We want our own suction-side automatic pool cleaner: the kind that hangs on the hose of the pool's filter pump, needs no electricity and wanders about by itself picking up sand, grit and leaves. It's for people with a family pool who order from our web shop. Middle of the market, so cost matters a lot, but not so much that we sell a throwaway. Plan on 30,000 a year. Too many cleaners like this come back because they stick in one spot, arrive broken, or beat the owner when something wears out. Wear parts have to go by post and be changed without tools.

It has to run on a small pump, 4 m³/h at about 0.3 bar of suction, and survive 0.8 bar when the line is blocked. It should cover floor and walls, come back down by itself, and never grip a smooth floor so hard that you can't haul it off with 100 N on the hose. The hose is the 32 mm sectional type with push cuffs: 32 mm at the tip, 1 in 20 taper, 40 mm long. People wrench that joint sideways with 50 N, the cleaner runs into walls with 15 N, and someone will pick it up sideways by whatever sticks out, say 10 N. It lives in chlorinated water and sun, and nothing toxic may go in the pool.

The cleaner without hoses must weigh under 1.5 kg and fit a box of 600 × 450 × 400 mm inside, packing included. The packed box must take a drop of 80 cm. We have machining, sheet metal, printing for prototypes and a moulding hall with toolmakers, plus the usual suppliers of castings, extrusions, rubber, springs, fasteners and electronics.

## Design

**What the pump gives**

The only power is 4 m³/h at 0.3 bar, or 1.11 L/s × 30 kPa = 33 W. A turbine with 20% efficiency would still leave over 6 W for wheels. But leaves and grit would have to pass its blades, and it needs gears and axles that run in gritty water. A hard flapper is simpler, yet it knocks on its seat and wears there. I choose a soft tube that collapses and reopens: one moving piece, which can go in an envelope.

The tube's 23 mm bore flattens to a waist of 31 × 11 mm. That is 268 mm², so the water runs at 4.1 m/s and its pressure falls by ½ × 1000 × 4.1² = 8.4 kPa. This draws the thin walls in. The moving water above then pulls on the chamber round the tube and opens it again. I estimate that pulsing starts at about 2.5 m³/h, or 3 in cold water. That must be tested.

**Turning a stopped flow into a hop**

An inner pipe 198 mm long carries the water up from the diaphragm. At full flow its column holds 1.11 kg/s × 0.198 m = 0.22 N·s, and each stop passes part of that to the cleaner. A second waterway, a gap of 1.9 to 2.9 mm between inner pipe and the tubes round it, joins the chamber to the outlet.

An upright pipe would only lift the cleaner. At 45° the jerk has equal parts up and forward. Leaning it to 60° from upright pushes harder forward, but brings the deflector ring's rim to about 11 mm off the floor, lower than the disc's fins. So it leans 45°.

**Holding the floor without sticking to it**

A soft disc, 400 mm over its fins, spreads the suction. The box would take 450, but then nothing is left for packing. The disc's 36 fins rise outward from the floor at about 42°, so that a step lifts the rim.

The danger is a smooth floor. If the disc sealed completely, 30 kPa over a radius of 179 mm would hold it with 3 kN. Holes in the disc help on rough floors, but close when it is sucked flat. So the foot also has two relief windows above the disc, about 28 × 9 mm each. My estimate of the remaining grip is 30 to 80 N, still to be tested.

Disc and foot are polyether TPU of 80 Shore A, which resists water and gives way at edges. The disc turns on the foot's barrel with 0.6 mm a side.

**Finding the way back down**

A fixed float and weight would bring it off a wall, but always with the same turn. I let the float swing. It displaces about 130 cm³ and its shell weighs about 30 g, so it lifts with 1 N. At 152 mm from its pivot that gives 0.15 N·m, far above the friction of two 6 mm pins. Its carrier also rolls 15° each way round the tube before it meets lugs on the body. The arm swings 126°, from the float on the foot's rim to the rails on the deflector ring.

The weight sits low in front. Lead would be about 90 g heavier in the same room, but is toxic. Coated cast iron weighs about 160 g and pulls down with 1.4 N in water, more than the float lifts.

The deflector ring, 227 mm across, reaches about 6 mm ahead of the disc and keeps the tube off steps and ledges. Against a high wall the pipe's tip arrives first, and beside the cleaner the disc does. The ring turns freely: an edge rubs it at a radius of 113 mm, while its bearing drags at 24.

**A hose joint that takes a wrench**

The outer pipe ends in the 32 mm taper. It is cemented to a swivel whose flange runs on an acetal washer. Suction pulls that face shut, but a side pull of 29 × 20 / 186 = 3 N at mid-taper tips it open. Then only the spigot's close gap holds back the leak. At 0.3 bar the pull is about 29 N, and the drag about 29 × 0.2 × 19 mm = 0.11 N·m.

One short bearing would let the pipe tip, so there are two, 35 mm apart: the hand nut's lip and the locator's sleeve. A 50 N side pull at mid-taper, 180 mm above the nut, loads them with about 310 and 260 N. The pipe's weakest section, just above its collar, sees 50 × 141 mm, or about 5 MPa.

**Changing the diaphragm by hand**

Diaphragm, retaining ring and inner pipe form one cartridge. Its flange seats from below, so suction holds it. The owner undoes the nut, lifts off the outer pipe and pushes the inner pipe down. The cartridge leaves through the mouth and the foot's wide rear slot, with foot and disc still on. The nut stays captive between swivel flange and pipe collar. A cartridge that came out at the top would need its flange clamped against the suction.

The inner pipe clicks into four spring fingers at any angle, so nobody wrings the soft waist while fitting it. Two nibs on the body click into the nut's notches and keep the pulses from loosening it.

**Mouldings, one casting, no screws**

At 30,000 a year tooling pays, so 18 of the 19 kinds of piece are injection moulded. Machined or printed pieces would cost too much each. The weight is sand cast, because it is hidden and sealant fills round it.

ASA serves where stiffness, sunlight and cement matter: body, pipes, swivel, inlet plate, weight cover and pivot pins. PP serves where a piece springs, takes knocks or floats: nut, locator, both rings, carrier, arm and float. Chlorine cracks acetal under tension, so only the washer, which is merely pressed, is made of it. Most long faces have 0.6° of draft. The pipes need long cores, and the inner pipe's two cores meet halfway. The float is two equal halves, welded on a hot plate and tested for leaks.

There are no motors, cables or bearings to buy, only sealant, cement and the casting.

**Order of assembly**

The weight is bedded in the body and its cover cemented on. Then come inlet plate, foot and disc from below, and carrier and ring from above. The cartridge goes up through the mouth, and the locator slides down the inner pipe until it clicks. Washer, swivel and nut follow, then the outer pipe is cemented on. Last, the float clips on its arm, and two snap pins hold the arm to the carrier.

**Check against the brief**

- Box: met. The head is about 510 × 400 × 330 mm in 600 × 450 × 400, which leaves at least 25 mm a side for packing.
- Mass under 1.5 kg: met on an estimate of 1.2 kg.
- Hose: met by size, 32 mm growing to 34 over 40 mm.
- 4 m³/h: to be tested. The margin in cold water is only about 1 m³/h.
- Grip under 100 N: not shown. At full flow the windows drop about 7 kPa with a flow coefficient of 0.6, or 700 N over the whole disc, so my estimate needs the rim to peel. To be tested on smooth tile; above 100 N the windows must grow.
- Floor and walls, and the way back: to be tested.
- Sand, grit and leaves: to be tested. The disc's notches clear the floor by 3 mm; thicker dirt must lift the soft rim.
- 100 N on the hose: low stress from pipe to body (0.6 MPa in the pipe's 168 mm²), but the foot's soft lip must be tested.
- 50 N sideways: about 5 MPa in the pipe and 3 MPa on the nut's lip. The nut's shallow thread, which has to keep it from tilting, is to be tested.
- 15 N into a wall: to be tested. One spoke alone would see about 21 MPa in bending, which is high for PP, though the rim shares the load. That share must be worked out, or the spokes deepened.
- 10 N sideways on the float: about 16 MPa in the arm; its clips and pins are to be tested.
- 0.8 bar: hoop stress in the body's tube is 0.08 × 25 / 2.5 = 0.8 MPa, and the inlet plate's shelf sees about 12 MPa. The diaphragm is to be tested.
- Wear parts by post: met. The largest is the disc, 400 mm across and 30 mm high.
- Wear parts without tools: laid out for the diaphragm, but its hand forces, estimated at up to 50 N, are to be tested. Foot and disc have to stretch on and off by hand, which is to be tested.
- Nothing toxic: iron replaces lead, but paint, sealant, cement and plastics aren't shown to be harmless. Their suppliers must declare it.
- Chlorine and sun: grades chosen for both; ageing to be tested.
- Drop of 80 cm: to be tested, above all the long outer pipe.
- No throwaway: life isn't shown. The diaphragm has to be run until it fails.
- Cost: not costed, and to be priced before release.

One trade-off stays: a broken outer pipe is replaced together with the swivel and the captive nut. The swivel's leak under a tipped flange is still open. It eats into the cold-water margin, and calls for a lip seal if it takes too much.

design.py (build123d, millimetres) builds the pieces and their assembly, and ends with product, the parts list, where each made piece names the folder of its shop programs. Its other words: bodies: what moves as one, the first standing still; joins: how the copies of a body hold; joints: a tree, each at 0 in the pose drawn; after: joints that move first; holds_by: the pair that keeps a setting, or hand, or load; stops: copies that meet at the end of a range; rolls: how it runs on the floor; order: each copy with the way it comes from, and how far; show: about six seconds of the product at work; along: threaded on before the wire is fixed; limbs: a latch, tab or flap that bends as part of its piece; yearly: how many are made in a year; spec: the ratings, loads, sizes and flows of such a product; lead: screwed in along its way. Part 1 of 2:

FILE: design.py
"""Suction-side diaphragm pool cleaner. The head leans toward +y; a station is a distance along its axis."""
import math

from build123d import *


# Head
LEAN = 45
AXIS_Y, AXIS_Z = 7, 27  # station 0
DRAFT = 0.6
WALL = 2.3
PLAY = 0.3  # end play of what turns
FIT = 0.1  # a side, where one moulding is pushed into another

# Disc
DISC_R, TOOTH_R, NOTCH_R = 200, 179, 151
DISC_T, DISC_BORE_R, DISC_HUB_R, DISC_HUB_TOP = 3.5, 45, 68, 13.5
NOTCH_Z, CONE_Z = 3, 8  # underside, at the notches and round the hub
FINS, FIN_T, FIN_ROOT_R, FIN_TOP, FIN_NOSE = 36, 3.6, 144, 29.5, 21
TOOTH_W, NOTCH_W = 5, 5
HOLE_GROUPS, HOLE_GROUP_AT, HOLE_SPREAD = 6, -10, 15
HOLE_D, HOLE_RADII, OUTER_HOLE_R = 4.5, (92, 114), 134
VENT_D, VENT_R = 7, 76
PAD_R, PAD_L, PAD_W = 113, 56, 13

# Foot pad
BARREL_R = 44.4
BARREL_BORE_R = 41.6
SOLE_R, SOLE_T, TREAD_R = 53, 10, 48.2
SLOTS, SLOT_W, SLOT_DEPTH, REAR_SLOT_W = 8, 12, 7.5, 36
WINDOW_X, WINDOW_Y, WINDOW_H, WINDOW_ROUND = 3, 31, 9, 1.5
LIP_SQUEEZE = 0.55
RIM_A, LIP_A, RIM_ROUND, CORNER_R = 56.5, 47.5, 4.2, 5  # octagons, centre to flat
DECK_Z, PLATE_Z, BASE_Z, LIP_Z, FOOT_TOP = 25.8, 28.2, 30.4, 33.2, 35
KEEPER_X, KEEPER_Y, KEEPER_T = 49, 9, 3

# Body
BASE_A = 52.5
BELL_X, BELL_Y, BELL_FROM, BELL_TO, TUBE_FROM = 29.5, 25.2, -40, 31, 48
TUBE_R, BORE_R = 25, 22.5
BLEND_W, BLEND_H = 4.5, 7
FLANGE_R, FLANGE_FROM, NECK_FROM = 27.5, 96, 101
NECK_R, NECK_TO, NECK_WALL = 24, 170, 2.8
THREAD_D, THREAD_PITCH, THREAD_DEPTH, THREAD_W, THREAD_TURNS = 44, 3, 1, 1.4, 4
THREAD_FROM, BODY_TOP, CHAMBER_TO = 183, 200, 174
NIB_R, NIB_D, NIB_L = 22.8, 2.4, 4
TOP_BORE_R, KEY_W, KEY_H = 19.2, 5, 3
LUG_X, LUG_Y, LUG_W, LUG_TO = 26.5, -15.5, 4, 104
POD_X, POD_Y, POD_AT, POD_FROM, POD_TOP = 19.5, 14.5, 42, 60, 108
SADDLE_X, SADDLE_FROM, SADDLE_BLEND = 15, 83, 6
POCKET_CLEAR_R = 26.2
COVER_SPIGOT = 2
WEIGHT_GAP, WEIGHT_PLAY = 0.7, 1.2  # beside and above the casting

# Inlet plate, diaphragm and inner pipe
SEAT_AT, THROAT_R, THROAT_L = 28, 17, 10
DIAPHRAGM_L, DIAPHRAGM_BORE_R, SKIN = 134, 11.5, 1.6
MOUTH_R, MOUTH_T = 20, 4
SEALS, SEAL_PITCH, SEAL_SQUEEZE, SEAL_ROOT_R = 2, 4, 0.4, 13.5
LIP_FROM, LIP_X = 30, 8  # the flat walls that swing in
RAMP_FROM, WAIST_FROM, WAIST_TO, CUFF_FROM = 18, 50, 78, 114  # from the inlet face
WAIST_X, WAIST_Y, WAIST_T = 15.5, 5.5, 1.3
STIFFENERS, STIFFENER_PITCH, STIFFENER_T, STIFFENER_FROM = 5, 4, 1.6, 90
CUFF_R, CUFF_BEAD_R, CUFF_SEAT, CUFF_STRETCH = 14.8, 15.8, 118, 0.4
BAND_AT, BAND_W, BAND_BORE_R, BAND_R = 125, 4, 15.1, 16.7
INNER_R, INNER_TO, NOSE_R, BARB_R, BARB_L = 13, 340, 12.7, 13.25, 4
BEAD_R, BEAD_RAMP = 13.6, 50  # the ramp lets go of the locator, in degrees off the axis

# Locator, swivel, nut and outer pipe
LOCATOR_H, LOCATOR_T, GUIDE_H, GUIDE_R = 35, 2, 5, 15.3
FINGERS, FINGER_W, FINGER_L, HOOK_L = 4, 9, 9, 3
THRUST_R, WASHER_T, SWIVEL_FLANGE_T, SWIVEL_BORE_R = 20, 2, 3, 15.7
SPIGOT_R, SPIGOT_L, JOURNAL_PLAY = 17.6, 29, 0.15
CRUSH_RIBS, CRUSH_RIB_H = 6, 0.25
SWIVEL_R = 18
SWIVEL_PLAY, SOCKET_DEPTH = 0.45, 12
NUT_R, NUT_TOP, NUT_ROUND, FLUTES, FLUTE_R, FLUTE_DEPTH, FLUTE_FROM = 25, 210.5, 5.5, 12, 11, 1, 4
COLLAR_R, COLLAR_FROM, COLLAR_TO = 22, 234, 249
PIPE_R, PIPE_TIP = 17.5, 410
PIPE_BORE_R = 15.9
HOSE_D, HOSE_TAPER_L, HOSE_TAPER = 32, 40, 1 / 20  # push cuff of 32 mm sectional pool hose

# Deflector ring
RING_AT, RING_R, RIM_X, RIM_Z, RING_TURN = 166, 111, 5, 7, 22.5
HUB_R, HUB_FROM, HUB_TO = 26.7, 110, 173
HUB_PLAY = 0.25
SPOKES, SPOKE_W, SPOKE_H = 4, 4.4, 6
GUSSET_R, GUSSET_W, KEEL_R, KEEL_H = 73, 22, 68, 7.5
FLAG_W, FLAG_L, FLARE_W, FLARE_L = 9, 14, 11, 9

# Pivot carrier and pins
PIVOT_AT, PIVOT_H = 104.5, 55
BAR_D = 8.5  # stout enough to wall the pins' seats
WEB_T, WEB_WRAP = 4.1, 12
ROLL, ROLL_LIMIT = 7, 15
RELIEF_Y, RELIEF_PLAY, RELIEF_RAMP = -6, 0.5, 12
PIN_HEAD_D, PIN_HEAD_T = 10, 2.5
JOURNAL_D, PIN_D, PIN_PLAY = 6, 5, 0.2
PIN_SEAT_L, PIN_BARB, PIN_BARB_L, PIN_SLOT_W, PIN_SLOT_L = 15, 0.45, 4, 1.8, 14
PIN_FLATS = 3.8

# Float arm and float
RAIL_X, RAIL_T, RAIL_H, RAIL_END_H, RAIL_L, RIB_W = 27.5, 3.4, 15, 24, 112, 8
EYE_D, EYE_W, EYE_BORE_D, EYE_FLOOR = 18, 11.5, 13.5, 3
CROSSBAR_AT, CROSSBAR_W, CROSSBAR_DROP, CROSSBAR_X, CROSSBAR_T = 34, 22, 9.5, 33, 3
PEG_AT, PEG_D, PEG_HOLE_D, PEG_HEAD_D, PEG_HEAD_T = 116, 9, 5.5, 11, 1.4
EAR_W, EAR_ROOT_W, EAR_T, JAW_L = 14.5, 20, 2.5, 5
FLOAT_AT, FLOAT_UP, FLOAT_R, FLOAT_L, FLOAT_ROUND = 152, 11, 24, 73, 6
EAR_PLAY, JAW_CATCH, JAW_SLIT_W, JAW_SLIT_L = 0.1, 0.5, 2, 11
MELT = 1  # what each half loses on the hot plate
GUSSET_ANGLE = 31
ARM_RISE, ARM_SWING = 3, 126.3  # at rest, off the head's axis; from there to the ring

# Worked out
SLOPE = math.tan(math.radians(DRAFT))
DISC_Z = SOLE_T + PLAY
THREAD_R = THREAD_D / 2
ROOT_R = THREAD_R - THREAD_DEPTH
NUT_CREST_R = ROOT_R + 0.35
POCKET_X, POCKET_Y, POCKET_FLOOR = POD_X - WALL, POD_Y - WALL, POD_FROM + WALL
WEIGHT_SHOULDER = NECK_FROM - COVER_SPIGOT - WEIGHT_PLAY - POCKET_FLOOR
DIAPHRAGM_AT = SEAT_AT - MOUTH_T
INNER_FROM = DIAPHRAGM_AT + CUFF_SEAT
LOCATOR_AT = BODY_TOP + LOCATOR_T - LOCATOR_H
WASHER_AT = BODY_TOP + LOCATOR_T
SWIVEL_AT = WASHER_AT + WASHER_T
NUT_AT = HUB_TO + PLAY
CARRIER_FROM, CARRIER_TO = NECK_FROM + PLAY, HUB_FROM - PLAY
EYE_X = RAIL_X - RIB_W / 2
BAR_X = EYE_X - PLAY
PIN_HEAD_X = EYE_X + EYE_W - PIN_HEAD_T
EAR_X = RAIL_X + RAIL_T / 2 + FIT
FLOAT_BORE_R = FLOAT_R - EAR_X * SLOPE - WALL
EAR_REACH = math.hypot(FLOAT_AT - PEG_AT, FLOAT_UP)

HEAD = Location((0, AXIS_Y, AXIS_Z), (-LEAN, 0, 0))
CARRIER = HEAD * Location((0, 0, PIVOT_AT), (0, 0, ROLL))
PIVOT = CARRIER * Pos(0, -PIVOT_H, 0)
ARM = PIVOT * Rot(90 - ARM_RISE, 0, 0)
FLOAT = ARM * Location(Plane((0, -FLOAT_AT, FLOAT_UP), x_dir=(0, FLOAT_AT - PEG_AT, -FLOAT_UP), z_dir=(1, 0, 0)))


def outline(plane, *corners):
    """A closed sketch through corners (u, v), or (u, v, radius) where one is rounded."""
    with BuildSketch() as sketch:
        with BuildLine():
            Polyline(*[corner[:2] for corner in corners], close=True)
        make_face()
        for u, v, radius in (corner for corner in corners if len(corner) == 3):
            fillet(sketch.vertices().sort_by_distance((u, v, 0))[0], radius)
    return plane * sketch.sketch


def profile(*corners):
    """Half a section (radius, height), to be revolved about z."""
    return outline(Plane.XZ, *corners)


def oval(z, half_x, half_y, y=0):
    with BuildSketch(Plane((0, y, z))) as sketch:
        Ellipse(half_x, half_y)
    return sketch.sketch


def ovals(start, end, steps=6):
    """Sections that ease from one oval (z, half x, half y) to another."""
    (z0, x0, y0), (z1, x1, y1) = start, end
    eased = [(k / steps, (1 - math.cos(math.pi * k / steps)) / 2) for k in range(steps + 1)]
    return [oval(z0 + (z1 - z0) * t, x0 + (x1 - x0) * e, y0 + (y1 - y0) * e) for t, e in eased]


def octagon(plane, apothem):
    with BuildSketch(plane) as sketch:
        RegularPolygon(apothem, 8, major_radius=False, rotation=22.5)
        fillet(sketch.vertices(), CORNER_R)
    return sketch.sketch


def level(z):
    """The plane at height z above the floor, in the head's coordinates."""
    return Plane(HEAD.inverse() * Pos(0, 0, z))


def bell(inset):
    """The two end sections of the body's oval base, inset from its outside."""
    flare = (BELL_TO - BELL_FROM) * SLOPE
    return [oval(BELL_FROM, BELL_X - inset + flare, BELL_Y - inset + flare), oval(BELL_TO, BELL_X - inset, BELL_Y - inset)]


def neck_r(station):
    return NECK_R - (station - NECK_FROM) * SLOPE


def swivel_r(station):
    return SWIVEL_R - (station - SWIVEL_AT - SWIVEL_FLANGE_T) * SLOPE


def spigot_r(station):
    return SPIGOT_R - (SWIVEL_AT - station) * SLOPE


def top_bore_r(station):
    return TOP_BORE_R + (station - CHAMBER_TO) * SLOPE


def thread(root_r, crest_r, start, turns):
    """The ridge of a right-handed thread with flanks of 30 degrees, which begins on +y."""
    middle = (THREAD_R + NUT_CREST_R) / 2
    root, crest = (THREAD_W / 2 + way * abs(r - middle) * math.tan(math.radians(30)) for way, r in ((1, root_r), (-1, crest_r)))
    with BuildPart() as ridge:
        with BuildLine() as path:
            Helix(THREAD_PITCH, THREAD_PITCH, middle)
        sweep(profile((root_r, -root), (crest_r, -crest), (crest_r - 0.05, crest), (root_r, root)), path.line, is_frenet=True)
    return [Location((0, 0, start + k * THREAD_PITCH), (0, 0, 90)) * ridge.part for k in range(turns)]


def saddle(z, inset, clear_r):
    """The weight housing's oval with its bridge to the tube, which ends clear_r from the head's axis."""
    with BuildSketch(Plane.XY.offset(z)) as sketch:
        with Locations((0, POD_AT)):
            Ellipse(POD_X - inset, POD_Y - inset)
            Rectangle(2 * (SADDLE_X - inset), POD_AT, align=(Align.CENTER, Align.MAX))
        fillet(sketch.vertices().filter_by_position(Axis.Y, TUBE_R, POD_AT - 1), SADDLE_BLEND + inset)
        Circle(clear_r, mode=Mode.SUBTRACT)
    return sketch.sketch


def one_fin():
    with BuildPart() as fin:
        side = profile((FIN_ROOT_R, NOTCH_Z + 2), (DISC_R - 1, FIN_TOP, 3), (DISC_R + 0.5, FIN_NOSE, 4), (TOOTH_R - 1, 1))
        extrude(side, FIN_T, both=True)
        thinning = FIN_TOP * math.tan(math.radians(1))
        taper = outline(Plane.YZ, (-FIN_T / 2, 0), (FIN_T / 2, 0), (FIN_T / 2 - thinning, FIN_TOP), (thinning - FIN_T / 2, FIN_TOP))
        extrude(taper, DISC_R + 1, dir=(1, 0, 0), mode=Mode.INTERSECT)
    return fin.part


def make_disc():
    fin = one_fin()
    with BuildPart() as disc:
        # A shallow cone with a raised hub that rides on the foot's sole.
        revolve(profile((DISC_BORE_R, DISC_Z, 1), (DISC_HUB_R - 2, DISC_Z), (DISC_HUB_R + 2, CONE_Z), (NOTCH_R, NOTCH_Z), (TOOTH_R + 1, 0), (TOOTH_R + 1, DISC_T), (NOTCH_R, NOTCH_Z + DISC_T),
                        (DISC_HUB_R + 3, CONE_Z + DISC_T), (DISC_HUB_R, DISC_HUB_TOP, 4), (DISC_BORE_R, DISC_HUB_TOP, 1)), Axis.Z)
        pitch, notch = 360 / FINS, math.degrees(NOTCH_W / 2 / NOTCH_R)
        tooth = [Vector(NOTCH_R, 0).rotate(Axis.Z, notch - pitch / 2), Vector(TOOTH_R, -TOOTH_W / 2), Vector(TOOTH_R, TOOTH_W / 2), Vector(NOTCH_R, 0).rotate(Axis.Z, pitch / 2 - notch)]
        with BuildSketch(Plane.XY.offset(-1)) as star:
            Polygon(*[point.rotate(Axis.Z, k * pitch) for k in range(FINS) for point in tooth], align=None)
            fillet(star.vertices(), 2.5)
        extrude(amount=FIN_TOP, mode=Mode.INTERSECT)
        with PolarLocations(0, FINS):
            add(fin)
        # The blank pad for the maker's name.
        between = HOLE_GROUP_AT - 180 / HOLE_GROUPS
        fall = (CONE_Z - NOTCH_Z) / (NOTCH_R - DISC_HUB_R - 3)
        with Locations(Rot(0, 0, between) * Location((PAD_R, 0, NOTCH_Z + DISC_T + (NOTCH_R - PAD_R) * fall), (0, math.degrees(math.atan(fall)), 0))):
            Box(PAD_L, PAD_W, 1)
        # Holes that limit the grip on the floor.
        with BuildSketch():
            for radius in HOLE_RADII:
                for aside in (-HOLE_SPREAD, 0, HOLE_SPREAD):
                    with PolarLocations(radius, HOLE_GROUPS, HOLE_GROUP_AT + aside):
                        Circle(HOLE_D / 2)
            with PolarLocations(OUTER_HOLE_R, HOLE_GROUPS, HOLE_GROUP_AT):
                Circle(HOLE_D / 2)
            with PolarLocations(VENT_R, HOLE_GROUPS, between):
                Circle(VENT_D / 2)
        extrude(amount=FIN_TOP, mode=Mode.SUBTRACT)
    return disc.part


def base_plate(bottom, apothem):
    """The body's octagonal base as it lies on the foot."""
    # Its top falls to both sides, for draft
    with BuildPart() as plate:
        extrude(outline(Plane.XZ, (-RIM_A, bottom), (RIM_A, bottom), (RIM_A, LIP_Z - RIM_A * SLOPE), (0, LIP_Z), (-RIM_A, LIP_Z - RIM_A * SLOPE)), RIM_A, both=True)
        extrude(octagon(Plane.XY, apothem), FOOT_TOP, mode=Mode.INTERSECT)
    return plate.part


def sole_slot(k):
    # A way in for water and dirt. The first, at the rear, is open up to the disc, and also lets the diaphragm out
    half, depth = (SLOT_W / 2, SLOT_DEPTH) if k else (REAR_SLOT_W / 2, DISC_Z + 1)
    across = Plane.XZ.rotated((0, 0, k * 360 / SLOTS))
    with BuildPart() as slot:
        extrude(outline(across, (-half - 1, -1), (half + 1, -1), (half - 0.5, depth, 1), (0.5 - half, depth, 1)), SOLE_R + 1, dir=across.z_dir)
    return slot.part


def foot_bore():
    return profile((0, 0), (BARREL_BORE_R + 1, 0), (BARREL_BORE_R + PLATE_Z * SLOPE, 2), (BARREL_BORE_R, PLATE_Z), (0, PLATE_Z))


def relief_windows():
    # Above the disc, on each side of the front rib. They feed the diaphragm and limit the grip when the disc is sucked flat on a smooth floor
    with BuildPart() as windows:
        with BuildSketch(Plane.YZ.offset(WINDOW_X)):
            with Locations((WINDOW_Y, (DISC_HUB_TOP + 1 + DECK_Z) / 2)):
                RectangleRounded(SOLE_R - WINDOW_Y, WINDOW_H, WINDOW_ROUND + 0.5, align=(Align.MIN, Align.CENTER))
        extrude(amount=BARREL_R, taper=-DRAFT)
        fillet(windows.faces().sort_by(Axis.X)[0].edges(), WINDOW_ROUND)
        mirror(about=Plane.YZ)
    return windows.part


def make_foot_pad():
    groove, windows = base_plate(PLATE_Z, BASE_A - LIP_SQUEEZE), relief_windows()
    with BuildPart() as foot:
        extrude(octagon(Plane.XY.offset(DECK_Z), RIM_A), FOOT_TOP - DECK_Z)
        fillet(foot.edges().filter_by(Plane.XY), RIM_ROUND)
        revolve(profile((0, 0), (TREAD_R, 0, 1), (TREAD_R + 1, SOLE_T - 3, 1), (SOLE_R, SOLE_T - 2, 0.8), (SOLE_R, SOLE_T, 0.8), (BARREL_R, SOLE_T), (BARREL_R, DECK_Z + 1), (0, DECK_Z + 1)), Axis.Z)
        # Ribs that keep the disc down on the sole.
        with Locations((0, KEEPER_Y, DISC_HUB_TOP + 1)):
            Box(2 * KEEPER_X, KEEPER_T, DECK_Z - DISC_HUB_TOP, align=(Align.CENTER, Align.CENTER, Align.MIN))
        with Locations((0, 0, DISC_HUB_TOP + 1)):
            Box(KEEPER_T, 2 * KEEPER_X, DECK_Z - DISC_HUB_TOP, align=(Align.CENTER, Align.CENTER, Align.MIN))
        revolve(foot_bore(), Axis.Z, mode=Mode.SUBTRACT)
        add(windows, mode=Mode.SUBTRACT)
        # The groove and lip that grip the body's base and the inlet plate, and seal the seam between them.
        add(groove, mode=Mode.SUBTRACT)
        loft([octagon(Plane.XY.offset(LIP_Z - 1), LIP_A - 0.5), octagon(Plane.XY.offset(FOOT_TOP), LIP_A + 1)], mode=Mode.SUBTRACT)
        with BuildSketch(Plane.XY.offset(LIP_Z - 1)):
            with Locations((0, AXIS_Y + FOOT_TOP - AXIS_Z)):
                Ellipse(BELL_X + 1, BELL_Y / math.sin(math.radians(LEAN)) + 0.5)
        extrude(amount=FOOT_TOP - LIP_Z + 1, mode=Mode.SUBTRACT)
        for k in range(SLOTS):
            add(sole_slot(k), mode=Mode.SUBTRACT)
    return foot.part


def keel(z):
    """All above station z."""
    # The weight housing's underside rises to both sides, for draft
    rise = TUBE_R * math.tan(math.radians(1))
    return outline(Plane.XZ, (-TUBE_R, z + rise), (0, z), (TUBE_R, z + rise), (TUBE_R, BODY_TOP), (-TUBE_R, BODY_TOP))


def weight_housing():
    with BuildPart() as bridge:
        extrude(saddle(SADDLE_FROM, 0, TUBE_R - 1), NECK_FROM - SADDLE_FROM)
        extrude(keel(SADDLE_FROM), 2 * POD_AT, both=True, mode=Mode.INTERSECT)
    with BuildPart() as housing:
        extrude(oval(POD_FROM, POD_X, POD_Y, POD_AT), SADDLE_FROM + 1 - POD_FROM)
        with Locations((0, TUBE_R + 1, POD_FROM + 3)):
            Box(WALL, 4, SADDLE_FROM - POD_FROM - 2, align=(Align.CENTER, Align.CENTER, Align.MIN))  # web to the tube
        extrude(keel(POD_FROM), 2 * POD_AT, both=True, mode=Mode.INTERSECT)
        fillet([edge for edge in housing.edges().filter_by_position(Axis.Z, POD_FROM, POD_FROM + 1) if edge.geom_type != GeomType.LINE], 1.5)
        add(bridge.part)
    return housing.part


def base_blend():
    """The sweep from the tube into its base, at the sides and the rear. In front, under the tube, it runs out."""
    sections, lean = [], math.radians(LEAN)
    for rise, spread in ((0, 1), (0.3, 0.45), (0.65, 0.12), (1, 0)):
        z, swell = LIP_Z - 1 + rise * BLEND_H, spread * BLEND_W
        sections.append(oval(z, BELL_X - 0.2 + swell, BELL_Y / math.cos(lean) - 0.3 + swell / 2, AXIS_Y + (z - AXIS_Z) * math.tan(lean) - swell / 2))
    with BuildPart() as blend:
        loft(sections)
    return blend.part


def make_body():
    base, blend, housing = HEAD.inverse() * base_plate(BASE_Z, BASE_A), HEAD.inverse() * base_blend(), weight_housing()
    ridge = thread(ROOT_R - 0.3, THREAD_R, THREAD_FROM, THREAD_TURNS)
    with BuildPart() as body:
        # Oval base, tube, flange, the neck that carrier and ring turn on, and the thread.
        loft(bell(0))
        loft(ovals((BELL_TO, BELL_X, BELL_Y), (TUBE_FROM, TUBE_R, TUBE_R)))
        revolve(profile((0, TUBE_FROM), (TUBE_R, TUBE_FROM), (TUBE_R, FLANGE_FROM - 0.5), (FLANGE_R, FLANGE_FROM, 1), (FLANGE_R, NECK_FROM - 0.3, 0.5), (NECK_R, NECK_FROM), (neck_r(NECK_TO), NECK_TO - 1.5),
                        (THREAD_R, NECK_TO), (THREAD_R, THREAD_FROM - 4), (ROOT_R, THREAD_FROM - 3), (ROOT_R, BODY_TOP - 0.3), (ROOT_R - 0.3, BODY_TOP), (0, BODY_TOP)), Axis.Z)
        add(ridge)
        with Locations(*[(side * (NIB_R - NIB_D / 2), 0, NUT_AT + 0.5 + NIB_L / 2) for side in (-1, 1)]):
            Cylinder(NIB_D / 2, NIB_L)
            with Locations((0, 0, NIB_L / 2)):
                Cone(NIB_D / 2, 0.3, 1.2, align=(Align.CENTER, Align.CENTER, Align.MIN))  # lead-in for the nut
        split(bisect_by=level(BASE_Z + 1), keep=Keep.TOP)
        add(base)
        add(blend)
        # The lugs that end the float's sideways swing.
        with BuildSketch(Plane.YZ):
            with Locations((LUG_Y, (FLANGE_FROM + LUG_TO) / 2)):
                RectangleRounded(LUG_W, LUG_TO - FLANGE_FROM, 0.8)
        extrude(amount=LUG_X, both=True, taper=DRAFT)
        # The weight's housing.
        add(housing)
        step, low, high = SADDLE_FROM + WALL, (NECK_FROM - SADDLE_FROM) * SLOPE, (NECK_FROM - POD_FROM) * SLOPE + FIT
        loft([oval(POCKET_FLOOR, POCKET_X - high, POCKET_Y - high, POD_AT), oval(step, POCKET_X - low - FIT, POCKET_Y - low - FIT, POD_AT)], mode=Mode.SUBTRACT)
        loft([saddle(step, WALL + low, POCKET_CLEAR_R + low), saddle(NECK_FROM, WALL, POCKET_CLEAR_R)], mode=Mode.SUBTRACT)
        # The diaphragm's chamber
        inset = TUBE_R - BORE_R
        loft(bell(inset), mode=Mode.SUBTRACT)
        loft(ovals((BELL_TO, BELL_X - inset, BELL_Y - inset), (TUBE_FROM, BORE_R, BORE_R)), mode=Mode.SUBTRACT)
        revolve(profile((0, TUBE_FROM), (BORE_R, TUBE_FROM), (BORE_R - (FLANGE_FROM - TUBE_FROM) * SLOPE, FLANGE_FROM + 2), (neck_r(NECK_FROM + 6) - NECK_WALL, NECK_FROM + 6),
                        (neck_r(NECK_TO) - NECK_WALL, NECK_TO - 4), (TOP_BORE_R, CHAMBER_TO), (top_bore_r(BODY_TOP), BODY_TOP), (0, BODY_TOP)), Axis.Z, mode=Mode.SUBTRACT)
        with Locations((0, 0, BODY_TOP)):
            Box(THREAD_D + 1, KEY_W + 2 * FIT, 2 * (KEY_H + FIT), mode=Mode.SUBTRACT)
    return body.part


def make_weight():
    shoulder, top = WEIGHT_SHOULDER, POD_TOP - WALL - WEIGHT_PLAY - POCKET_FLOOR
    taper = shoulder * math.tan(math.radians(1.1))
    half_x, half_y = POCKET_X - WEIGHT_GAP, POCKET_Y - WEIGHT_GAP
    with BuildPart() as weight:
        loft([oval(0, half_x - taper, half_y - taper), oval(shoulder, half_x, half_y)])
        loft([oval(shoulder, half_x - 2, half_y - 2), oval(top, half_x - 2.5, half_y - 2.5)])
        fillet(weight.faces().sort_by(Axis.Z)[0].edges(), 3)
    return weight.part


def make_weight_cover():
    height, clear = POD_TOP - NECK_FROM, HUB_R + 0.3
    with BuildPart() as cover:
        loft([saddle(0, 0, clear), saddle(height, 0.2, clear + 0.2)])
        fillet(cover.faces().sort_by(Axis.Z)[-1].edges(), 2)
        extrude(saddle(0, WALL + FIT, POCKET_CLEAR_R + FIT), -COVER_SPIGOT)
        loft([saddle(-COVER_SPIGOT, WALL + 1.4, clear + 1.5), saddle(height - WALL, WALL + 1.6, clear + 1.7)], mode=Mode.SUBTRACT)
    return cover.part


def make_inlet_plate():
    # Closes the chamber below and seats the diaphragm's flange
    inset, shelf = TUBE_R - BORE_R + FIT, SEAT_AT + WALL
    with BuildPart() as plate:
        loft(bell(inset))
        split(bisect_by=Plane.XY.offset(shelf), keep=Keep.BOTTOM)
        chamfer(plate.faces().sort_by(Axis.Z)[-1].edges(), 0.6)
        split(bisect_by=level(PLATE_Z + 1), keep=Keep.TOP)
        extrude(octagon(level(PLATE_Z), BASE_A), BASE_Z - PLATE_Z)
        revolve(profile((0, SEAT_AT), (THROAT_R + WALL, SEAT_AT), (THROAT_R + 2, SEAT_AT + THROAT_L), (0, SEAT_AT + THROAT_L)), Axis.Z)
        flare = (SEAT_AT - BELL_FROM) * SLOPE
        half_x, half_y = BELL_X - inset - 2, BELL_Y - inset - 2
        loft([oval(BELL_FROM, half_x + flare, half_y + flare), oval(SEAT_AT, half_x, half_y)], mode=Mode.SUBTRACT)
        revolve(profile((0, SEAT_AT), (THROAT_R + 0.9, SEAT_AT), (THROAT_R + THROAT_L * SLOPE, SEAT_AT + 2), (THROAT_R, SEAT_AT + THROAT_L), (0, SEAT_AT + THROAT_L)), Axis.Z, mode=Mode.SUBTRACT)
    return plate.part


def waist(skin, thin):
    """Sections from the diaphragm's round inlet through its flat waist to its cuff."""
    pipe, flat = (DIAPHRAGM_BORE_R + skin,) * 2, (WAIST_X + thin, WAIST_Y + thin)
    return ovals((RAMP_FROM, *pipe), (WAIST_FROM, *flat)), [oval(WAIST_FROM, *flat), oval(WAIST_TO, *flat)], ovals((WAIST_TO, *flat), (CUFF_FROM, *pipe))


def make_diaphragm():
    # The drive: from about 2.5 m3/h, or 3 in cold water, the flow sucks the thin waist shut, and the pump's suction in the chamber pulls it open again
    outer, seals_to = DIAPHRAGM_BORE_R + SKIN, MOUTH_T + THROAT_L
    seal_r, cuff_bore_r = THROAT_R + SEAL_SQUEEZE, INNER_R - CUFF_STRETCH
    seals = [corner for z in (MOUTH_T + SEAL_PITCH * (k + 1) for k in range(SEALS)) for corner in ((SEAL_ROOT_R, z - 0.7), (seal_r, z - 0.35), (seal_r, z + 0.35), (SEAL_ROOT_R, z + 0.7))]
    with BuildPart() as diaphragm:
        # Suction holds the flange on its seat; the sealing ribs slide in and out of the throat with 15 N.
        revolve(profile((0, 0), (MOUTH_R, 0, 1.5), (MOUTH_R, MOUTH_T), (SEAL_ROOT_R, MOUTH_T), *seals, (SEAL_ROOT_R, seals_to), (outer, RAMP_FROM), (0, RAMP_FROM)), Axis.Z)
        for sections in waist(SKIN, WAIST_T):
            loft(sections)
        revolve(profile((0, CUFF_FROM), (outer, CUFF_FROM), (CUFF_BEAD_R, CUFF_SEAT), (CUFF_BEAD_R, BAND_AT), (CUFF_R, BAND_AT), (CUFF_R, BAND_AT + BAND_W), (CUFF_BEAD_R, BAND_AT + BAND_W),
                        (CUFF_BEAD_R, DIAPHRAGM_L - 3), (CUFF_R - 0.5, DIAPHRAGM_L), (0, DIAPHRAGM_L)), Axis.Z)
        # Ribs that keep the outlet ramp open; they start well past the waist, and leave it free
        for k in range(STIFFENERS):
            x = (k - (STIFFENERS - 1) / 2) * STIFFENER_PITCH
            low, high = WAIST_Y + 1 - abs(x) / 8, math.sqrt(CUFF_R ** 2 - x ** 2)
            rib = outline(Plane.YZ.offset(x), (-low, STIFFENER_FROM), (low, STIFFENER_FROM), (high, CUFF_FROM - 8), (high, CUFF_SEAT + 1), (-high, CUFF_SEAT + 1), (-high, CUFF_FROM - 8))
            extrude(rib, STIFFENER_T / 2, both=True)
        revolve(profile((0, 0), (DIAPHRAGM_BORE_R + 3, 0), (DIAPHRAGM_BORE_R, 3, 4), (DIAPHRAGM_BORE_R, RAMP_FROM), (0, RAMP_FROM)), Axis.Z, mode=Mode.SUBTRACT)
        for sections in waist(0, 0):
            loft(sections, mode=Mode.SUBTRACT)
        revolve(profile((0, CUFF_FROM), (DIAPHRAGM_BORE_R, CUFF_FROM), (DIAPHRAGM_BORE_R, CUFF_SEAT), (NOSE_R - FIT, CUFF_SEAT), (BARB_R - CUFF_STRETCH, CUFF_SEAT + BARB_L), (cuff_bore_r, CUFF_SEAT + BARB_L + 1),
                        (cuff_bore_r, DIAPHRAGM_L - 1.5), (BARB_R + FIT, DIAPHRAGM_L), (0, DIAPHRAGM_L)), Axis.Z, mode=Mode.SUBTRACT)
    return diaphragm.part


def make_retaining_ring():
    # The pipe stretches the cuff out against it. It pinches hard only while the barb passes: about 50 N by hand, on or off
    taper = BAND_W * SLOPE
    with BuildPart() as ring:
        revolve(profile((BAND_BORE_R + taper, 0, 0.4), (BAND_R, 0, 0.3), (BAND_R - taper, BAND_W, 0.3), (BAND_BORE_R, BAND_W, 0.4)), Axis.Z)
    return ring.part


def make_inner_pipe():
    # Carries the water from the diaphragm into the outer pipe. Its shoulder stops under the locator's guide, and its bead clicks in above the fingers at any angle
    length, shoulder = INNER_TO - INNER_FROM, LOCATOR_AT - INNER_FROM - FIT
    land, catch = shoulder + GUIDE_H, shoulder + GUIDE_H + FINGER_L + FIT
    crest = catch + (BEAD_R - INNER_R) / math.tan(math.radians(BEAD_RAMP))
    with BuildPart() as pipe:
        revolve(profile((DIAPHRAGM_BORE_R, 0), (NOSE_R, 0, 0.3), (BARB_R, BARB_L), (INNER_R, BARB_L + 1), (INNER_R, shoulder - 3.5), (GUIDE_R - 0.3, shoulder - 1.5), (GUIDE_R - 0.3, shoulder),
                        (BEAD_R, shoulder), (BEAD_R, land), (INNER_R, land + 2), (INNER_R, catch), (BEAD_R, crest), (BEAD_R, crest + 1), (INNER_R, crest + 4),
                        (INNER_R, length - 1), (INNER_R - 0.5, length), (DIAPHRAGM_BORE_R, length), (DIAPHRAGM_BORE_R - length / 2 * SLOPE, length / 2)), Axis.Z)
    return pipe.part


def guide_bore():
    """The inside of the locator's guide and fingers, from the tips down. It passes the pipe's bead as far as the hooks."""
    bore_r, tip = BEAD_R + JOURNAL_PLAY, GUIDE_H + FINGER_L
    return (INNER_R + FIT, tip), (INNER_R + FIT + 0.05, tip - 0.6), (bore_r - FIT, tip - HOOK_L), (bore_r + FIT / 2, 1), (bore_r + 0.6, 0)


def make_locator():
    # Its sleeve is the swivel's lower bearing. Its guide holds the inner pipe, and the second waterway passes between the two
    flange, tip = LOCATOR_H - LOCATOR_T, GUIDE_H + FINGER_L
    outer, bore_r = top_bore_r(LOCATOR_AT) - CRUSH_RIB_H, spigot_r(LOCATOR_AT) + JOURNAL_PLAY
    mouth_r = bore_r + LOCATOR_H * SLOPE
    with BuildPart() as locator:
        revolve(profile((GUIDE_R, 0), (GUIDE_R - tip * SLOPE, tip, 0.5), *guide_bore()), Axis.Z)
        # Spring fingers; a push of about 35 N on the pipe's tip opens them.
        for k in range(FINGERS):
            between = Plane.YZ.rotated((0, 0, (k + 0.5) * 360 / FINGERS))
            half = BEAD_R * math.sin(math.pi / FINGERS - FINGER_W / 2 / GUIDE_R)
            gap = outline(between, (-half, GUIDE_H, 1), (half, GUIDE_H, 1), (half + 0.4, tip + 1), (-half - 0.4, tip + 1))
            extrude(gap, GUIDE_R + 1, dir=between.z_dir, mode=Mode.SUBTRACT)
        revolve(profile((bore_r, 0), (outer - 0.4, 0), (outer, 1.5), (outer + flange * SLOPE, flange), (ROOT_R, flange), (ROOT_R, LOCATOR_H), (mouth_r + 0.4, LOCATOR_H), (mouth_r, LOCATOR_H - 0.6)), Axis.Z)
        # Crush ribs centre it in the body, whatever the two mouldings scatter by.
        for k in range(CRUSH_RIBS):
            rib = [(outer - 0.5, 2), (outer + CRUSH_RIB_H + 6 * SLOPE, 6), (top_bore_r(BODY_TOP), flange), (outer - 0.5, flange)]
            revolve(outline(Plane.XZ.rotated((0, 0, (k + 0.5) * 360 / CRUSH_RIBS - 2)), *rib), Axis.Z, 4)
        with BuildSketch():
            with PolarLocations((GUIDE_R + bore_r) / 2, FINGERS):
                Rectangle(bore_r - GUIDE_R + 1, 2)
        extrude(amount=GUIDE_H - 1, taper=1)
        with BuildSketch(Plane.XY.offset(flange)):
            with PolarLocations(ROOT_R - 1.3, 2):
                Rectangle(2, KEY_W)
        extrude(amount=-KEY_H, taper=3)
    return locator.part


def make_thrust_washer():
    # Its wide face lies down; the swivel runs on the narrow one
    bore_r = SPIGOT_R + JOURNAL_PLAY
    with BuildPart() as washer:
        revolve(profile((bore_r, 0), (THRUST_R + FIT, 0), (THRUST_R, WASHER_T), (bore_r + 0.15, WASHER_T), (bore_r, WASHER_T - 0.4)), Axis.Z)
    return washer.part


def make_swivel():
    # It runs in the nut's lip and, 35 mm lower, in the locator. The spigot's long, close gap seals it when the hose tips the flange off the washer
    top = COLLAR_FROM + SOCKET_DEPTH
    length, end_r = top - SWIVEL_AT, spigot_r(SWIVEL_AT - SPIGOT_L)
    with BuildPart() as swivel:
        revolve(profile((SWIVEL_BORE_R, -SPIGOT_L, 0.4), (end_r - 0.4, -SPIGOT_L), (end_r, 0.8 - SPIGOT_L), (SPIGOT_R, 0, 0.3), (THRUST_R, 0), (THRUST_R - FIT, SWIVEL_FLANGE_T, 0.4), (SWIVEL_R, SWIVEL_FLANGE_T),
                        (swivel_r(top - 0.6), length - 0.6), (swivel_r(top) - 0.6, length), (SWIVEL_BORE_R - (length + SPIGOT_L) * SLOPE, length)), Axis.Z)
    return swivel.part


def make_hand_nut():
    """Its step clamps the locator to the body; its shoulder keeps the swivel in, and its skirt the ring."""
    height, seat, shoulder = NUT_TOP - NUT_AT, WASHER_AT - NUT_AT, SWIVEL_AT + SWIVEL_FLANGE_T + SWIVEL_PLAY - NUT_AT
    bore_r = THREAD_R + FIT
    ridge = thread(THREAD_R + 0.5, NUT_CREST_R, THREAD_FROM + THREAD_PITCH - THREAD_W - NUT_AT - 0.02, THREAD_TURNS - 1)
    with BuildPart() as nut:
        revolve(profile((bore_r + 0.7, 0), (NUT_R, 0), (NUT_R - 0.5, height, NUT_ROUND), (SWIVEL_R + JOURNAL_PLAY, height, 0.4), (SWIVEL_R + JOURNAL_PLAY, shoulder), (THRUST_R + 0.25, shoulder),
                        (THRUST_R + 0.35, seat), (bore_r, seat), (bore_r + 0.35, 0.5)), Axis.Z)
        add(ridge)
        # Notches that click over the body's nibs, so that the pulses can't shake the nut loose
        with PolarLocations(NIB_R - NIB_D / 2, FLUTES):
            Cone(NIB_D / 2 + 0.15, NIB_D / 2 + 0.05, NIB_L + 2, align=(Align.CENTER, Align.CENTER, Align.MIN), mode=Mode.SUBTRACT)
        with PolarLocations(NUT_R + FLUTE_R - FLUTE_DEPTH, FLUTES, 180 / FLUTES):
            with Locations((0, 0, FLUTE_FROM)):
                Cone(FLUTE_R, FLUTE_R + 0.6, height, align=(Align.CENTER, Align.CENTER, Align.MIN), mode=Mode.SUBTRACT)
    return nut.part


def make_outer_pipe():
    length, collar = PIPE_TIP - COLLAR_FROM, COLLAR_TO - COLLAR_FROM
    taper_from, tip_r = length - HOSE_TAPER_L, HOSE_D / 2
    mouth_r, floor_r, bore_r = swivel_r(COLLAR_FROM) + FIT / 2, swivel_r(COLLAR_FROM + SOCKET_DEPTH) + FIT / 2, PIPE_BORE_R
    with BuildPart() as pipe:
        revolve(profile((mouth_r + 0.6, 0), (COLLAR_R, 0.2, 0.8), (COLLAR_R, collar - 2, 2), (PIPE_R, collar, 1), (PIPE_R, taper_from - 1), (tip_r + HOSE_TAPER_L * HOSE_TAPER / 2, taper_from),
                        (tip_r, length, 0.8), (bore_r - (length - SOCKET_DEPTH) * SLOPE, length), (bore_r, SOCKET_DEPTH), (floor_r, SOCKET_DEPTH), (mouth_r, 0.6)), Axis.Z)
    return pipe.part


def one_spoke():
    with BuildPart() as spoke:
        root = HUB_R - 2
        with BuildSketch(Plane.YZ.offset(root)):
            RectangleRounded(SPOKE_W, SPOKE_H, 1.6)
        extrude(amount=RING_R - root)
        extrude(outline(Plane.XY, (root - 3, -GUSSET_W / 2), (GUSSET_R, -1.5), (GUSSET_R, 1.5), (root - 3, GUSSET_W / 2)), WALL / 2, both=True)
        extrude(outline(Plane.XY, (RING_R - FLARE_L, -1.5), (RING_R, -FLARE_W / 2), (RING_R, FLARE_W / 2), (RING_R - FLARE_L, 1.5)), WALL / 2, both=True)
        rib = [outline(Plane.YZ.offset(x), (-1.7, 0), (-1.4, -depth, 0.8), (1.4, -depth, 0.8), (1.7, 0)) for x, depth in ((root, KEEL_H), (KEEL_R, SPOKE_H / 2 - 0.4))]
        loft(rib)
    return spoke.part


def make_deflector_ring():
    spoke = one_spoke()
    low, top, lip = HUB_FROM - RING_AT, HUB_TO - RING_AT, NECK_TO + PLAY - RING_AT
    with BuildPart() as ring:
        revolve(profile((0, low), (HUB_R + low * SLOPE, low, 0.4), (HUB_R, 0), (HUB_R - 0.2, top, 2.5), (0, top)), Axis.Z)
        with PolarLocations(0, SPOKES):
            add(spoke)
        with BuildSketch(Plane.XZ):
            with Locations((RING_R, 0)):
                SlotOverall(RIM_Z, RIM_X, rotation=90)
        revolve(axis=Axis.Z)
        # The tab beside the top spoke.
        extrude(outline(Plane.XY, (0, -RING_R), (FLAG_W, 1 - RING_R), (FLAG_W, FLAG_L - RING_R, 1.5), (0, FLAG_L - RING_R)), WALL / 2 - FIT, both=True)
        revolve(profile((0, low), (neck_r(HUB_FROM) + HUB_PLAY + 0.4, low), (neck_r(HUB_FROM) + HUB_PLAY, low + 1), (neck_r(NECK_TO) + HUB_PLAY, lip - 1), (NIB_R + FIT, lip), (NIB_R + FIT, top), (0, top)),
                Axis.Z, mode=Mode.SUBTRACT)
    return ring.part


def barb_pockets():
    # Where the pins' barbs open, and can be pinched shut to take the arm off
    r, rim, lean = PIN_D / 2 + PIN_BARB + FIT, PIN_D / 2 - FIT, BAR_D * math.tan(math.radians(1))
    outer = BAR_X - PIN_SEAT_L
    inner = outer - PIN_BARB_L - 2
    with BuildPart() as pockets:
        extrude(outline(Plane.YZ, (-PIVOT_H - r, -r, r - FIT), (-PIVOT_H + r, -r, r - FIT), (-PIVOT_H + r + 2 * FIT, BAR_D), (-PIVOT_H - BAR_D, BAR_D), (-PIVOT_H - BAR_D, rim), (-PIVOT_H - r - FIT, rim)), BAR_X, dir=(1, 0, 0))
        extrude(outline(Plane.XZ, (inner + lean, -BAR_D), (outer - lean, -BAR_D), (outer + lean, BAR_D), (inner - lean, BAR_D)), 2 * PIVOT_H, both=True, mode=Mode.INTERSECT)
        mirror(about=Plane.YZ)
    return pockets.part


def make_pivot_carrier():
    pockets = barb_pockets()
    low, top, collar_r = CARRIER_FROM - PIVOT_AT, CARRIER_TO - PIVOT_AT, HUB_R - FIT
    relief, bore_r = LUG_TO + RELIEF_PLAY - PIVOT_AT, NECK_R + HUB_PLAY
    seat_r, seat_from = (PIN_D + FIT) / 2, BAR_X - PIN_SEAT_L
    with BuildPart() as pin_seat:
        revolve(profile((0, seat_from - 1), (seat_r, seat_from - 1), (seat_r + PIN_SEAT_L * SLOPE, BAR_X - 0.3), (seat_r + 0.4, BAR_X), (0, BAR_X)), Axis.Z)
    with BuildPart() as carrier:
        revolve(profile((0, low), (collar_r - FIT, low), (collar_r, 0), (collar_r - FIT, top, 0.3), (0, top)), Axis.Z)
        web = outline(Plane.XY.offset(relief), (-NECK_R, WEB_WRAP), (-FLANGE_R, 0, 15), (1.5 - BAR_X, -PIVOT_H), (BAR_X - 1.5, -PIVOT_H), (FLANGE_R, 0, 15), (NECK_R, WEB_WRAP))
        extrude(web, WEB_T, dir=(0, 0, 1), taper=1)
        with BuildSketch(Plane.XY.offset(low)):
            Circle(FLANGE_R)
            split(bisect_by=Plane.XZ.offset(-LUG_Y))
        extrude(amount=relief - low)
        with Locations(Location((0, -PIVOT_H, 0), (0, 90, 0))):
            Cylinder(BAR_D / 2, 2 * BAR_X)
        with Locations(*[Location((0, -PIVOT_H, 0), (0, side * 90, 0)) for side in (-1, 1)]):
            add(pin_seat.part, mode=Mode.SUBTRACT)
        add(pockets, mode=Mode.SUBTRACT)
        revolve(profile((0, low), (bore_r + 0.4, low), (bore_r, low + 0.6), (bore_r - FIT, top), (0, top)), Axis.Z, mode=Mode.SUBTRACT)
        # Reliefs over the body's lugs; the pad left between them is the stop
        face = [Vector(x, LUG_Y - LUG_W / 2).rotate(Axis.Z, -ROLL_LIMIT) for x in (HUB_R / 2, 2 * HUB_R)]
        for side in (-1, 1):
            cut = outline(Plane.XY.offset(low), *[(side * point.X, point.Y) for point in face], (side * 2 * HUB_R, RELIEF_Y), (side * HUB_R / 2, RELIEF_Y))
            extrude(cut, relief - low, dir=(0, 0, 1), mode=Mode.SUBTRACT)
        # They run out in a ramp, and leave no notch in the collar
        extrude(outline(Plane.YZ, (RELIEF_Y, relief), (RELIEF_Y + RELIEF_RAMP, low), (RELIEF_Y, low)), 2 * HUB_R, both=True, mode=Mode.SUBTRACT)
    return carrier.part


def make_pivot_pin():
    """Origin under the head; the split shank points to -z."""
    shoulder = BAR_X - PIN_HEAD_X
    catch = shoulder - PIN_SEAT_L - PLAY
    tip, r = catch - PIN_BARB_L, PIN_D / 2
    with BuildPart() as pin:
        revolve(profile((0, tip), (r - 0.6, tip), (r + PIN_BARB, catch - 0.6), (r + PIN_BARB, catch), (r, catch), (r, shoulder), (JOURNAL_D / 2, shoulder), (JOURNAL_D / 2, 0), (PIN_HEAD_D / 2, 0), (PIN_HEAD_D / 2, PIN_HEAD_T - 0.3, 1), (0, PIN_HEAD_T)), Axis.Z)
        with Locations(*[(side * (PIN_FLATS / 2 + 1), 0, tip) for side in (-1, 1)]):
            Box(2, BAR_D, 2 * (shoulder - tip), mode=Mode.SUBTRACT)
        # The slot lets the barbs give, and cores the shank
        for low, high in ((tip - 1, tip + PIN_SLOT_L), (shoulder + 1, -1.5)):
            slot = outline(Plane.YZ, (-PIN_SLOT_W / 2, low, 0.6), (PIN_SLOT_W / 2, low, 0.6), (PIN_SLOT_W / 2, high, 0.6), (-PIN_SLOT_W / 2, high, 0.6))
            extrude(slot, PIN_D, both=True, mode=Mode.SUBTRACT)
    return pin.part


def block(z, inner, outer, length):
    with BuildSketch(Plane(((inner + outer) / 2, -CROSSBAR_AT, z))) as sketch:
        RectangleRounded(outer - inner, length, 0.6)
    return sketch.sketch


def one_rail():
    """The float arm's right half. Origin on the pivot; the rail runs toward -y."""
    rise = math.tan(math.radians(GUSSET_ANGLE))
    horn, heel = FLOAT_AT - FLOAT_R + 2.5, FLOAT_AT - FLOAT_R / 2
    top = RAIL_END_H / 2 + (horn - RAIL_L) * rise
    with BuildPart() as rail:
        side = outline(Plane.YZ.offset(RAIL_X), (0, RAIL_H / 2), (-RAIL_L, RAIL_END_H / 2, 4), (-horn, top), (-horn, FLOAT_UP), (-heel, 0), (-heel, -RAIL_END_H / 2), (-RAIL_L, -RAIL_END_H / 2), (0, -RAIL_H / 2))
        extrude(side, RAIL_T, both=True)
        thin = RAIL_T / 2 - top * SLOPE
        lozenge = outline(Plane.XZ, (RAIL_X - RAIL_T / 2, 0), (RAIL_X - thin, -top), (RAIL_X + thin, -top), (RAIL_X + RAIL_T / 2, 0), (RAIL_X + thin, top), (RAIL_X - thin, top))
        extrude(lozenge, FLOAT_AT, both=True, mode=Mode.INTERSECT)
        with BuildSketch(Plane.XZ):
            with Locations((RAIL_X, 0)):
                RectangleRounded(RIB_W - 0.4, WALL, 1)
        extrude(amount=PEG_AT)
        # The crossbar hangs under the rail on a cored block.
        edge, bar = CROSSBAR_W / 2 - 0.5, Plane((0, -CROSSBAR_AT, -CROSSBAR_DROP), x_dir=(0, 1, 0), z_dir=(1, 0, 0))
        lipped = [(edge, 0), (edge - FIT, CROSSBAR_T + 1), (edge - 1.6, CROSSBAR_T + 1), (edge - 1.8, CROSSBAR_T)]
        extrude(outline(bar, *lipped, *[(-y, z) for y, z in reversed(lipped)]), EYE_X - 1, dir=(1, 0, 0))
        loft([block(-CROSSBAR_DROP, EYE_X - 2, CROSSBAR_X - 0.3, CROSSBAR_W + 0.4), block(0.4, EYE_X - 0.6, CROSSBAR_X, CROSSBAR_W + 1)])
        loft([block(-CROSSBAR_DROP, EYE_X, CROSSBAR_X - 2, CROSSBAR_W - 3), block(-2, EYE_X + 1.2, CROSSBAR_X - 2.2, CROSSBAR_W - 3.4)], mode=Mode.SUBTRACT)
        # Eye, with a deep ring groove round the seat of the pin's head.
        outer, seat, bore = EYE_X + EYE_W, PIN_HEAD_X - PIN_PLAY, JOURNAL_D / 2 + PIN_PLAY
        revolve(outline(Plane.XY, (EYE_X - 0.3, 0), (EYE_X + 0.4, EYE_D / 2, 0.8), (outer - 0.2, EYE_D / 2, 0.8), (outer + 0.5, 0)), Axis.X)
        revolve(outline(Plane.XY, (EYE_X - 1, 0), (EYE_X - 1, bore), (seat - 0.5, bore + FIT), (seat, bore + 0.4), (seat, PIN_HEAD_D / 2), (EYE_X + EYE_FLOOR, PIN_HEAD_D / 2 + 0.15), (EYE_X + EYE_FLOOR, EYE_BORE_D / 2 - 0.15),
                        (outer + 1, EYE_BORE_D / 2), (outer + 1, 0)), Axis.X, mode=Mode.SUBTRACT)
        # Hollow, headed peg that the float's ear clips over, and the seat of its barrel.
        peg, r, head = Plane((0, -PEG_AT, 0)), PEG_D / 2, EAR_X + EAR_T + PLAY
        revolve(outline(peg, (RAIL_X, 0), (RAIL_X, r), (head, r), (head + FIT, PEG_HEAD_D / 2), (head + PEG_HEAD_T, PEG_HEAD_D / 2, 0.8), (head + PEG_HEAD_T, 0)), Axis(peg.origin, peg.x_dir))
        with Locations(Location((RAIL_X, -PEG_AT, 0), (0, 90, 0))):
            Cone(PEG_HOLE_D / 2 - 0.1, PEG_HOLE_D / 2 + 0.1, 2 * (head + PEG_HEAD_T - RAIL_X), mode=Mode.SUBTRACT)
        with Locations(Location((RAIL_X, -FLOAT_AT, FLOAT_UP), (0, 90, 0))):
            Cylinder(FLOAT_R, 2 * RAIL_T, mode=Mode.SUBTRACT)
    return rail.part


def make_float_arm():
    rail = one_rail()
    with BuildPart() as arm:
        add(rail)
        mirror(about=Plane.YZ)
    return arm.part

def float_cup(rim):
    """Half of the float, open at z = rim. The ear points to +x."""
    end, tip = FLOAT_L / 2, EAR_REACH + JAW_L
    rim_r = FLOAT_R - (EAR_X - rim) * SLOPE
    hole_r, throat = PEG_D / 2 + EAR_PLAY, PEG_D / 2 - JAW_CATCH
    narrows = EAR_REACH + math.sqrt(hole_r ** 2 - throat ** 2) + 0.3
    with BuildPart() as half:
        revolve(profile((0, rim), (rim_r, rim), (FLOAT_R, EAR_X), (FLOAT_R - FIT, end, FLOAT_ROUND), (0, end)), Axis.Z)
        # The ear is a pair of jaws that clip over the arm's peg from the side
        face = Plane.XY.offset(EAR_X)
        extrude(outline(face, (FLOAT_R - 8, -EAR_ROOT_W / 2), (tip, -EAR_W / 2, 1.5), (tip, EAR_W / 2, 1.5), (FLOAT_R - 8, EAR_ROOT_W / 2)), EAR_T, dir=(0, 0, 1))
        with BuildSketch(face):
            Polygon((EAR_REACH, -throat), (narrows, -throat), (tip, -throat - 1.2), (tip, throat + 1.2), (narrows, throat), (EAR_REACH, throat), align=None)
            with Locations((EAR_REACH, 0)):
                Circle(hole_r)
            with Locations((EAR_REACH - JAW_SLIT_L / 2, 0)):
                SlotOverall(JAW_SLIT_L, JAW_SLIT_W)
        extrude(amount=EAR_T, mode=Mode.SUBTRACT)
        revolve(profile((0, rim), (FLOAT_BORE_R - rim * SLOPE, rim), (FLOAT_BORE_R - end * SLOPE, end - WALL, FLOAT_ROUND - WALL), (0, end - WALL)), Axis.Z, mode=Mode.SUBTRACT)
    return half.part


def make_float_half():
    """Two alike make the float. Each is moulded longer by MELT; the weld at z = 0 turns that into a bead inside."""
    cup, bead = float_cup(0), math.sqrt(MELT * WALL)
    with BuildPart() as half:
        add(cup)
        revolve(profile((FLOAT_BORE_R + 0.5, 0), (FLOAT_BORE_R + 0.5, bead), (FLOAT_BORE_R - bead - FIT, bead, 0.7), (FLOAT_BORE_R - bead - FIT, 0)), Axis.Z)
    return half.part


def station(along, turn=0):
    return HEAD * Location((0, 0, along), (0, 0, turn))


if __name__ == "__main__":
    pivot_pin, float_half = make_pivot_pin(), make_float_half()
    assembly = Compound(children=[
        HEAD * make_body(),  # Body-1
        Location() * make_foot_pad(),  # Foot pad-1
        Location() * make_disc(),  # Disc-1
        HEAD * Pos(0, POD_AT, POCKET_FLOOR) * make_weight(),  # Weight-1
        station(NECK_FROM) * make_weight_cover(),  # Weight cover-1
        HEAD * make_inlet_plate(),  # Inlet plate-1
        station(DIAPHRAGM_AT) * make_diaphragm(),  # Diaphragm-1
        station(DIAPHRAGM_AT + BAND_AT) * make_retaining_ring(),  # Retaining ring-1
        station(INNER_FROM) * make_inner_pipe(),  # Inner pipe-1
        station(LOCATOR_AT) * make_locator(),  # Locator-1
        station(WASHER_AT) * make_thrust_washer(),  # Thrust washer-1
        station(SWIVEL_AT) * make_swivel(),  # Swivel-1
        station(NUT_AT) * make_hand_nut(),  # Hand nut-1
        station(COLLAR_FROM) * make_outer_pipe(),  # Outer pipe-1
        station(RING_AT, RING_TURN) * make_deflector_ring(),  # Deflector ring-1
        CARRIER * make_pivot_carrier(),  # Pivot carrier-1
        *[PIVOT * Location((side * PIN_HEAD_X, 0, 0), (0, side * 90, 0)) * pivot_pin for side in (1, -1)],  # Pivot pin
        ARM * make_float_arm(),  # Float arm-1
        *[FLOAT * Rot(turn, 0, 0) * float_half for turn in (0, 180)],  # Float half
    ])


def at(place, *point):
    return list((place * Pos(*point)).position)


def way(place, *direction):
    return list((place * Pos(*direction)).position - place.position)


def piece(name, material, finish, **more):
    return {name: {"folder": name.lower().replace(" ", "_"), "material": material, "finish": finish, **more}}


WHITE, BLUE, DARK_BLUE = "#f4f4f1 plastic", "#1760cc plastic", "#193ca4 plastic"
UP, DOWN, ACROSS = way(HEAD, 0, 0, 1), way(HEAD, 0, 0, -1), way(PIVOT, 1, 0, 0)
LEFT = way(PIVOT, -1, 0, 0)
STROKES, HOP = 16, 20
LIP_SWING = round(math.degrees(math.atan((WAIST_Y - 0.5) / (WAIST_TO - LIP_FROM))))


def lip(name, side):
    ys = sorted((side * 2, side * CUFF_R))
    return {"name": name, "of": "Diaphragm-1", "box": [[-LIP_X, ys[0], LIP_FROM], [LIP_X, ys[1], WAIST_TO - 3]], "at": [0, side * DIAPHRAGM_BORE_R, LIP_FROM], "axis": [side, 0, 0], "range": [0, LIP_SWING]}


product = {
    "name": "Suction-side diaphragm pool cleaner",
    "yearly": 30000,
    # All grades are UV-stabilised. The TPU is a polyether grade: 80 Shore A for disc and foot, 70 Shore A for the diaphragm.
    "pieces": {
        **piece("Body", "ASA", WHITE),
        **piece("Foot pad", "TPU", "#1a1f62 plastic"),
        **piece("Disc", "TPU", "#20349a plastic"),
        **piece("Weight", "cast iron", "grey paint"),
        **piece("Weight cover", "ASA", WHITE),
        **piece("Inlet plate", "ASA", WHITE),
        **piece("Diaphragm", "TPU", "#e9e6c8 plastic"),
        **piece("Retaining ring", "PP", WHITE),
        **piece("Inner pipe", "ASA", WHITE),
        **piece("Locator", "PP", WHITE),
        **piece("Thrust washer", "acetal (POM)", WHITE),  # only ever pressed; what springs or is pulled is PP or ASA, which bear chlorine
        **piece("Swivel", "ASA", WHITE),
        **piece("Hand nut", "PP", WHITE),
        **piece("Outer pipe", "ASA", WHITE),
        **piece("Deflector ring", "PP", BLUE),
        **piece("Pivot carrier", "PP", BLUE),
        **piece("Pivot pin", "ASA", BLUE),
        **piece("Float arm", "PP", DARK_BLUE),
        **piece("Float half", "PP", DARK_BLUE, set=True),  # its rim is melted and upset in the weld
    },
    "bodies": {
        "head": ["Body-1"],
        "disc": ["Disc-1"],
        "carrier": ["Pivot carrier-1", "Pivot pin-1", "Pivot pin-2"],
        "float": ["Float arm-1", "Float half-1", "Float half-2"],
        "ring": ["Deflector ring-1"],
        "swivel": ["Swivel-1", "Outer pipe-1"],
    },
    "joins": [
        ["Weight-1", "Body-1", "glue"],  # bedded in polyurethane sealant, which takes up the casting's scatter
        ["Weight cover-1", "Body-1", "glue"],  # solvent cement
        ["Foot pad-1", "Body-1", "snap"],
        ["Diaphragm-1", "Inlet plate-1", "press"],  # a push fit on its sealing ribs
        ["Inner pipe-1", "Diaphragm-1", "snap"],
        ["Locator-1", "Inner pipe-1", "snap"],
        ["Hand nut-1", "Body-1", "snap"],  # its moulded thread holds it; only the detent that locks the thread snaps
        ["Outer pipe-1", "Swivel-1", "glue"],  # solvent cement
        ["Pivot pin-1", "Pivot carrier-1", "snap"],
        ["Pivot pin-2", "Pivot carrier-1", "snap"],
        ["Float half-1", "Float arm-1", "snap"],
        ["Float half-2", "Float arm-1", "snap"],
        ["Float half-1", "Float half-2", "weld"],  # butt-welded in two nests on a flat hot plate, shaved flush and tested for leaks before it meets the arm
    ],
    # There is no motor, cable or board. The pool's filter pump, at 4 m3/h and about 0.3 bar of suction, works the diaphragm through the hose,
    # and its switch is the stop. Buoyancy moves the float; walls, steps and the hose turn the rest.
    "joints": [
        {"name": "disc", "type": "hinge", "on": "head", "moves": "disc", "at": [0, 0, DISC_Z], "axis": [0, 0, 1]},
        {"name": "float roll", "type": "hinge", "on": "head", "moves": "carrier", "at": at(CARRIER, 0, 0, 0), "axis": UP, "range": [-ROLL_LIMIT - ROLL, ROLL_LIMIT - ROLL], "after": {"float pitch": 60}, "holds_by": "load"},
        {"name": "float pitch", "type": "hinge", "on": "carrier", "moves": "float", "at": at(PIVOT, 0, 0, 0), "axis": LEFT, "range": [0, ARM_SWING], "holds_by": "load"},
        {"name": "deflector", "type": "hinge", "on": "head", "moves": "ring", "at": at(HEAD, 0, 0, (HUB_FROM + HUB_TO) / 2), "axis": UP},
        {"name": "hose swivel", "type": "hinge", "on": "head", "moves": "swivel", "at": at(HEAD, 0, 0, SWIVEL_AT + SWIVEL_FLANGE_T), "axis": UP},
    ],
    "limbs": [lip("upper lip", -1), lip("lower lip", 1)],
    "rolls": {"along": [0, 1, 0], "wheels": []},  # it has no wheels: it hops and slides on foot and disc
    "stops": [
        {"joint": "float pitch", "at": 0, "between": ["Float half-1", "Foot pad-1"]},
        {"joint": "float pitch", "at": ARM_SWING, "between": ["Float arm-1", "Deflector ring-1"]},
        {"joint": "float roll", "at": ROLL_LIMIT - ROLL, "between": ["Pivot carrier-1", "Body-1"]},
        {"joint": "float roll", "at": -ROLL_LIMIT - ROLL, "between": ["Pivot carrier-1", "Body-1"]},
    ],
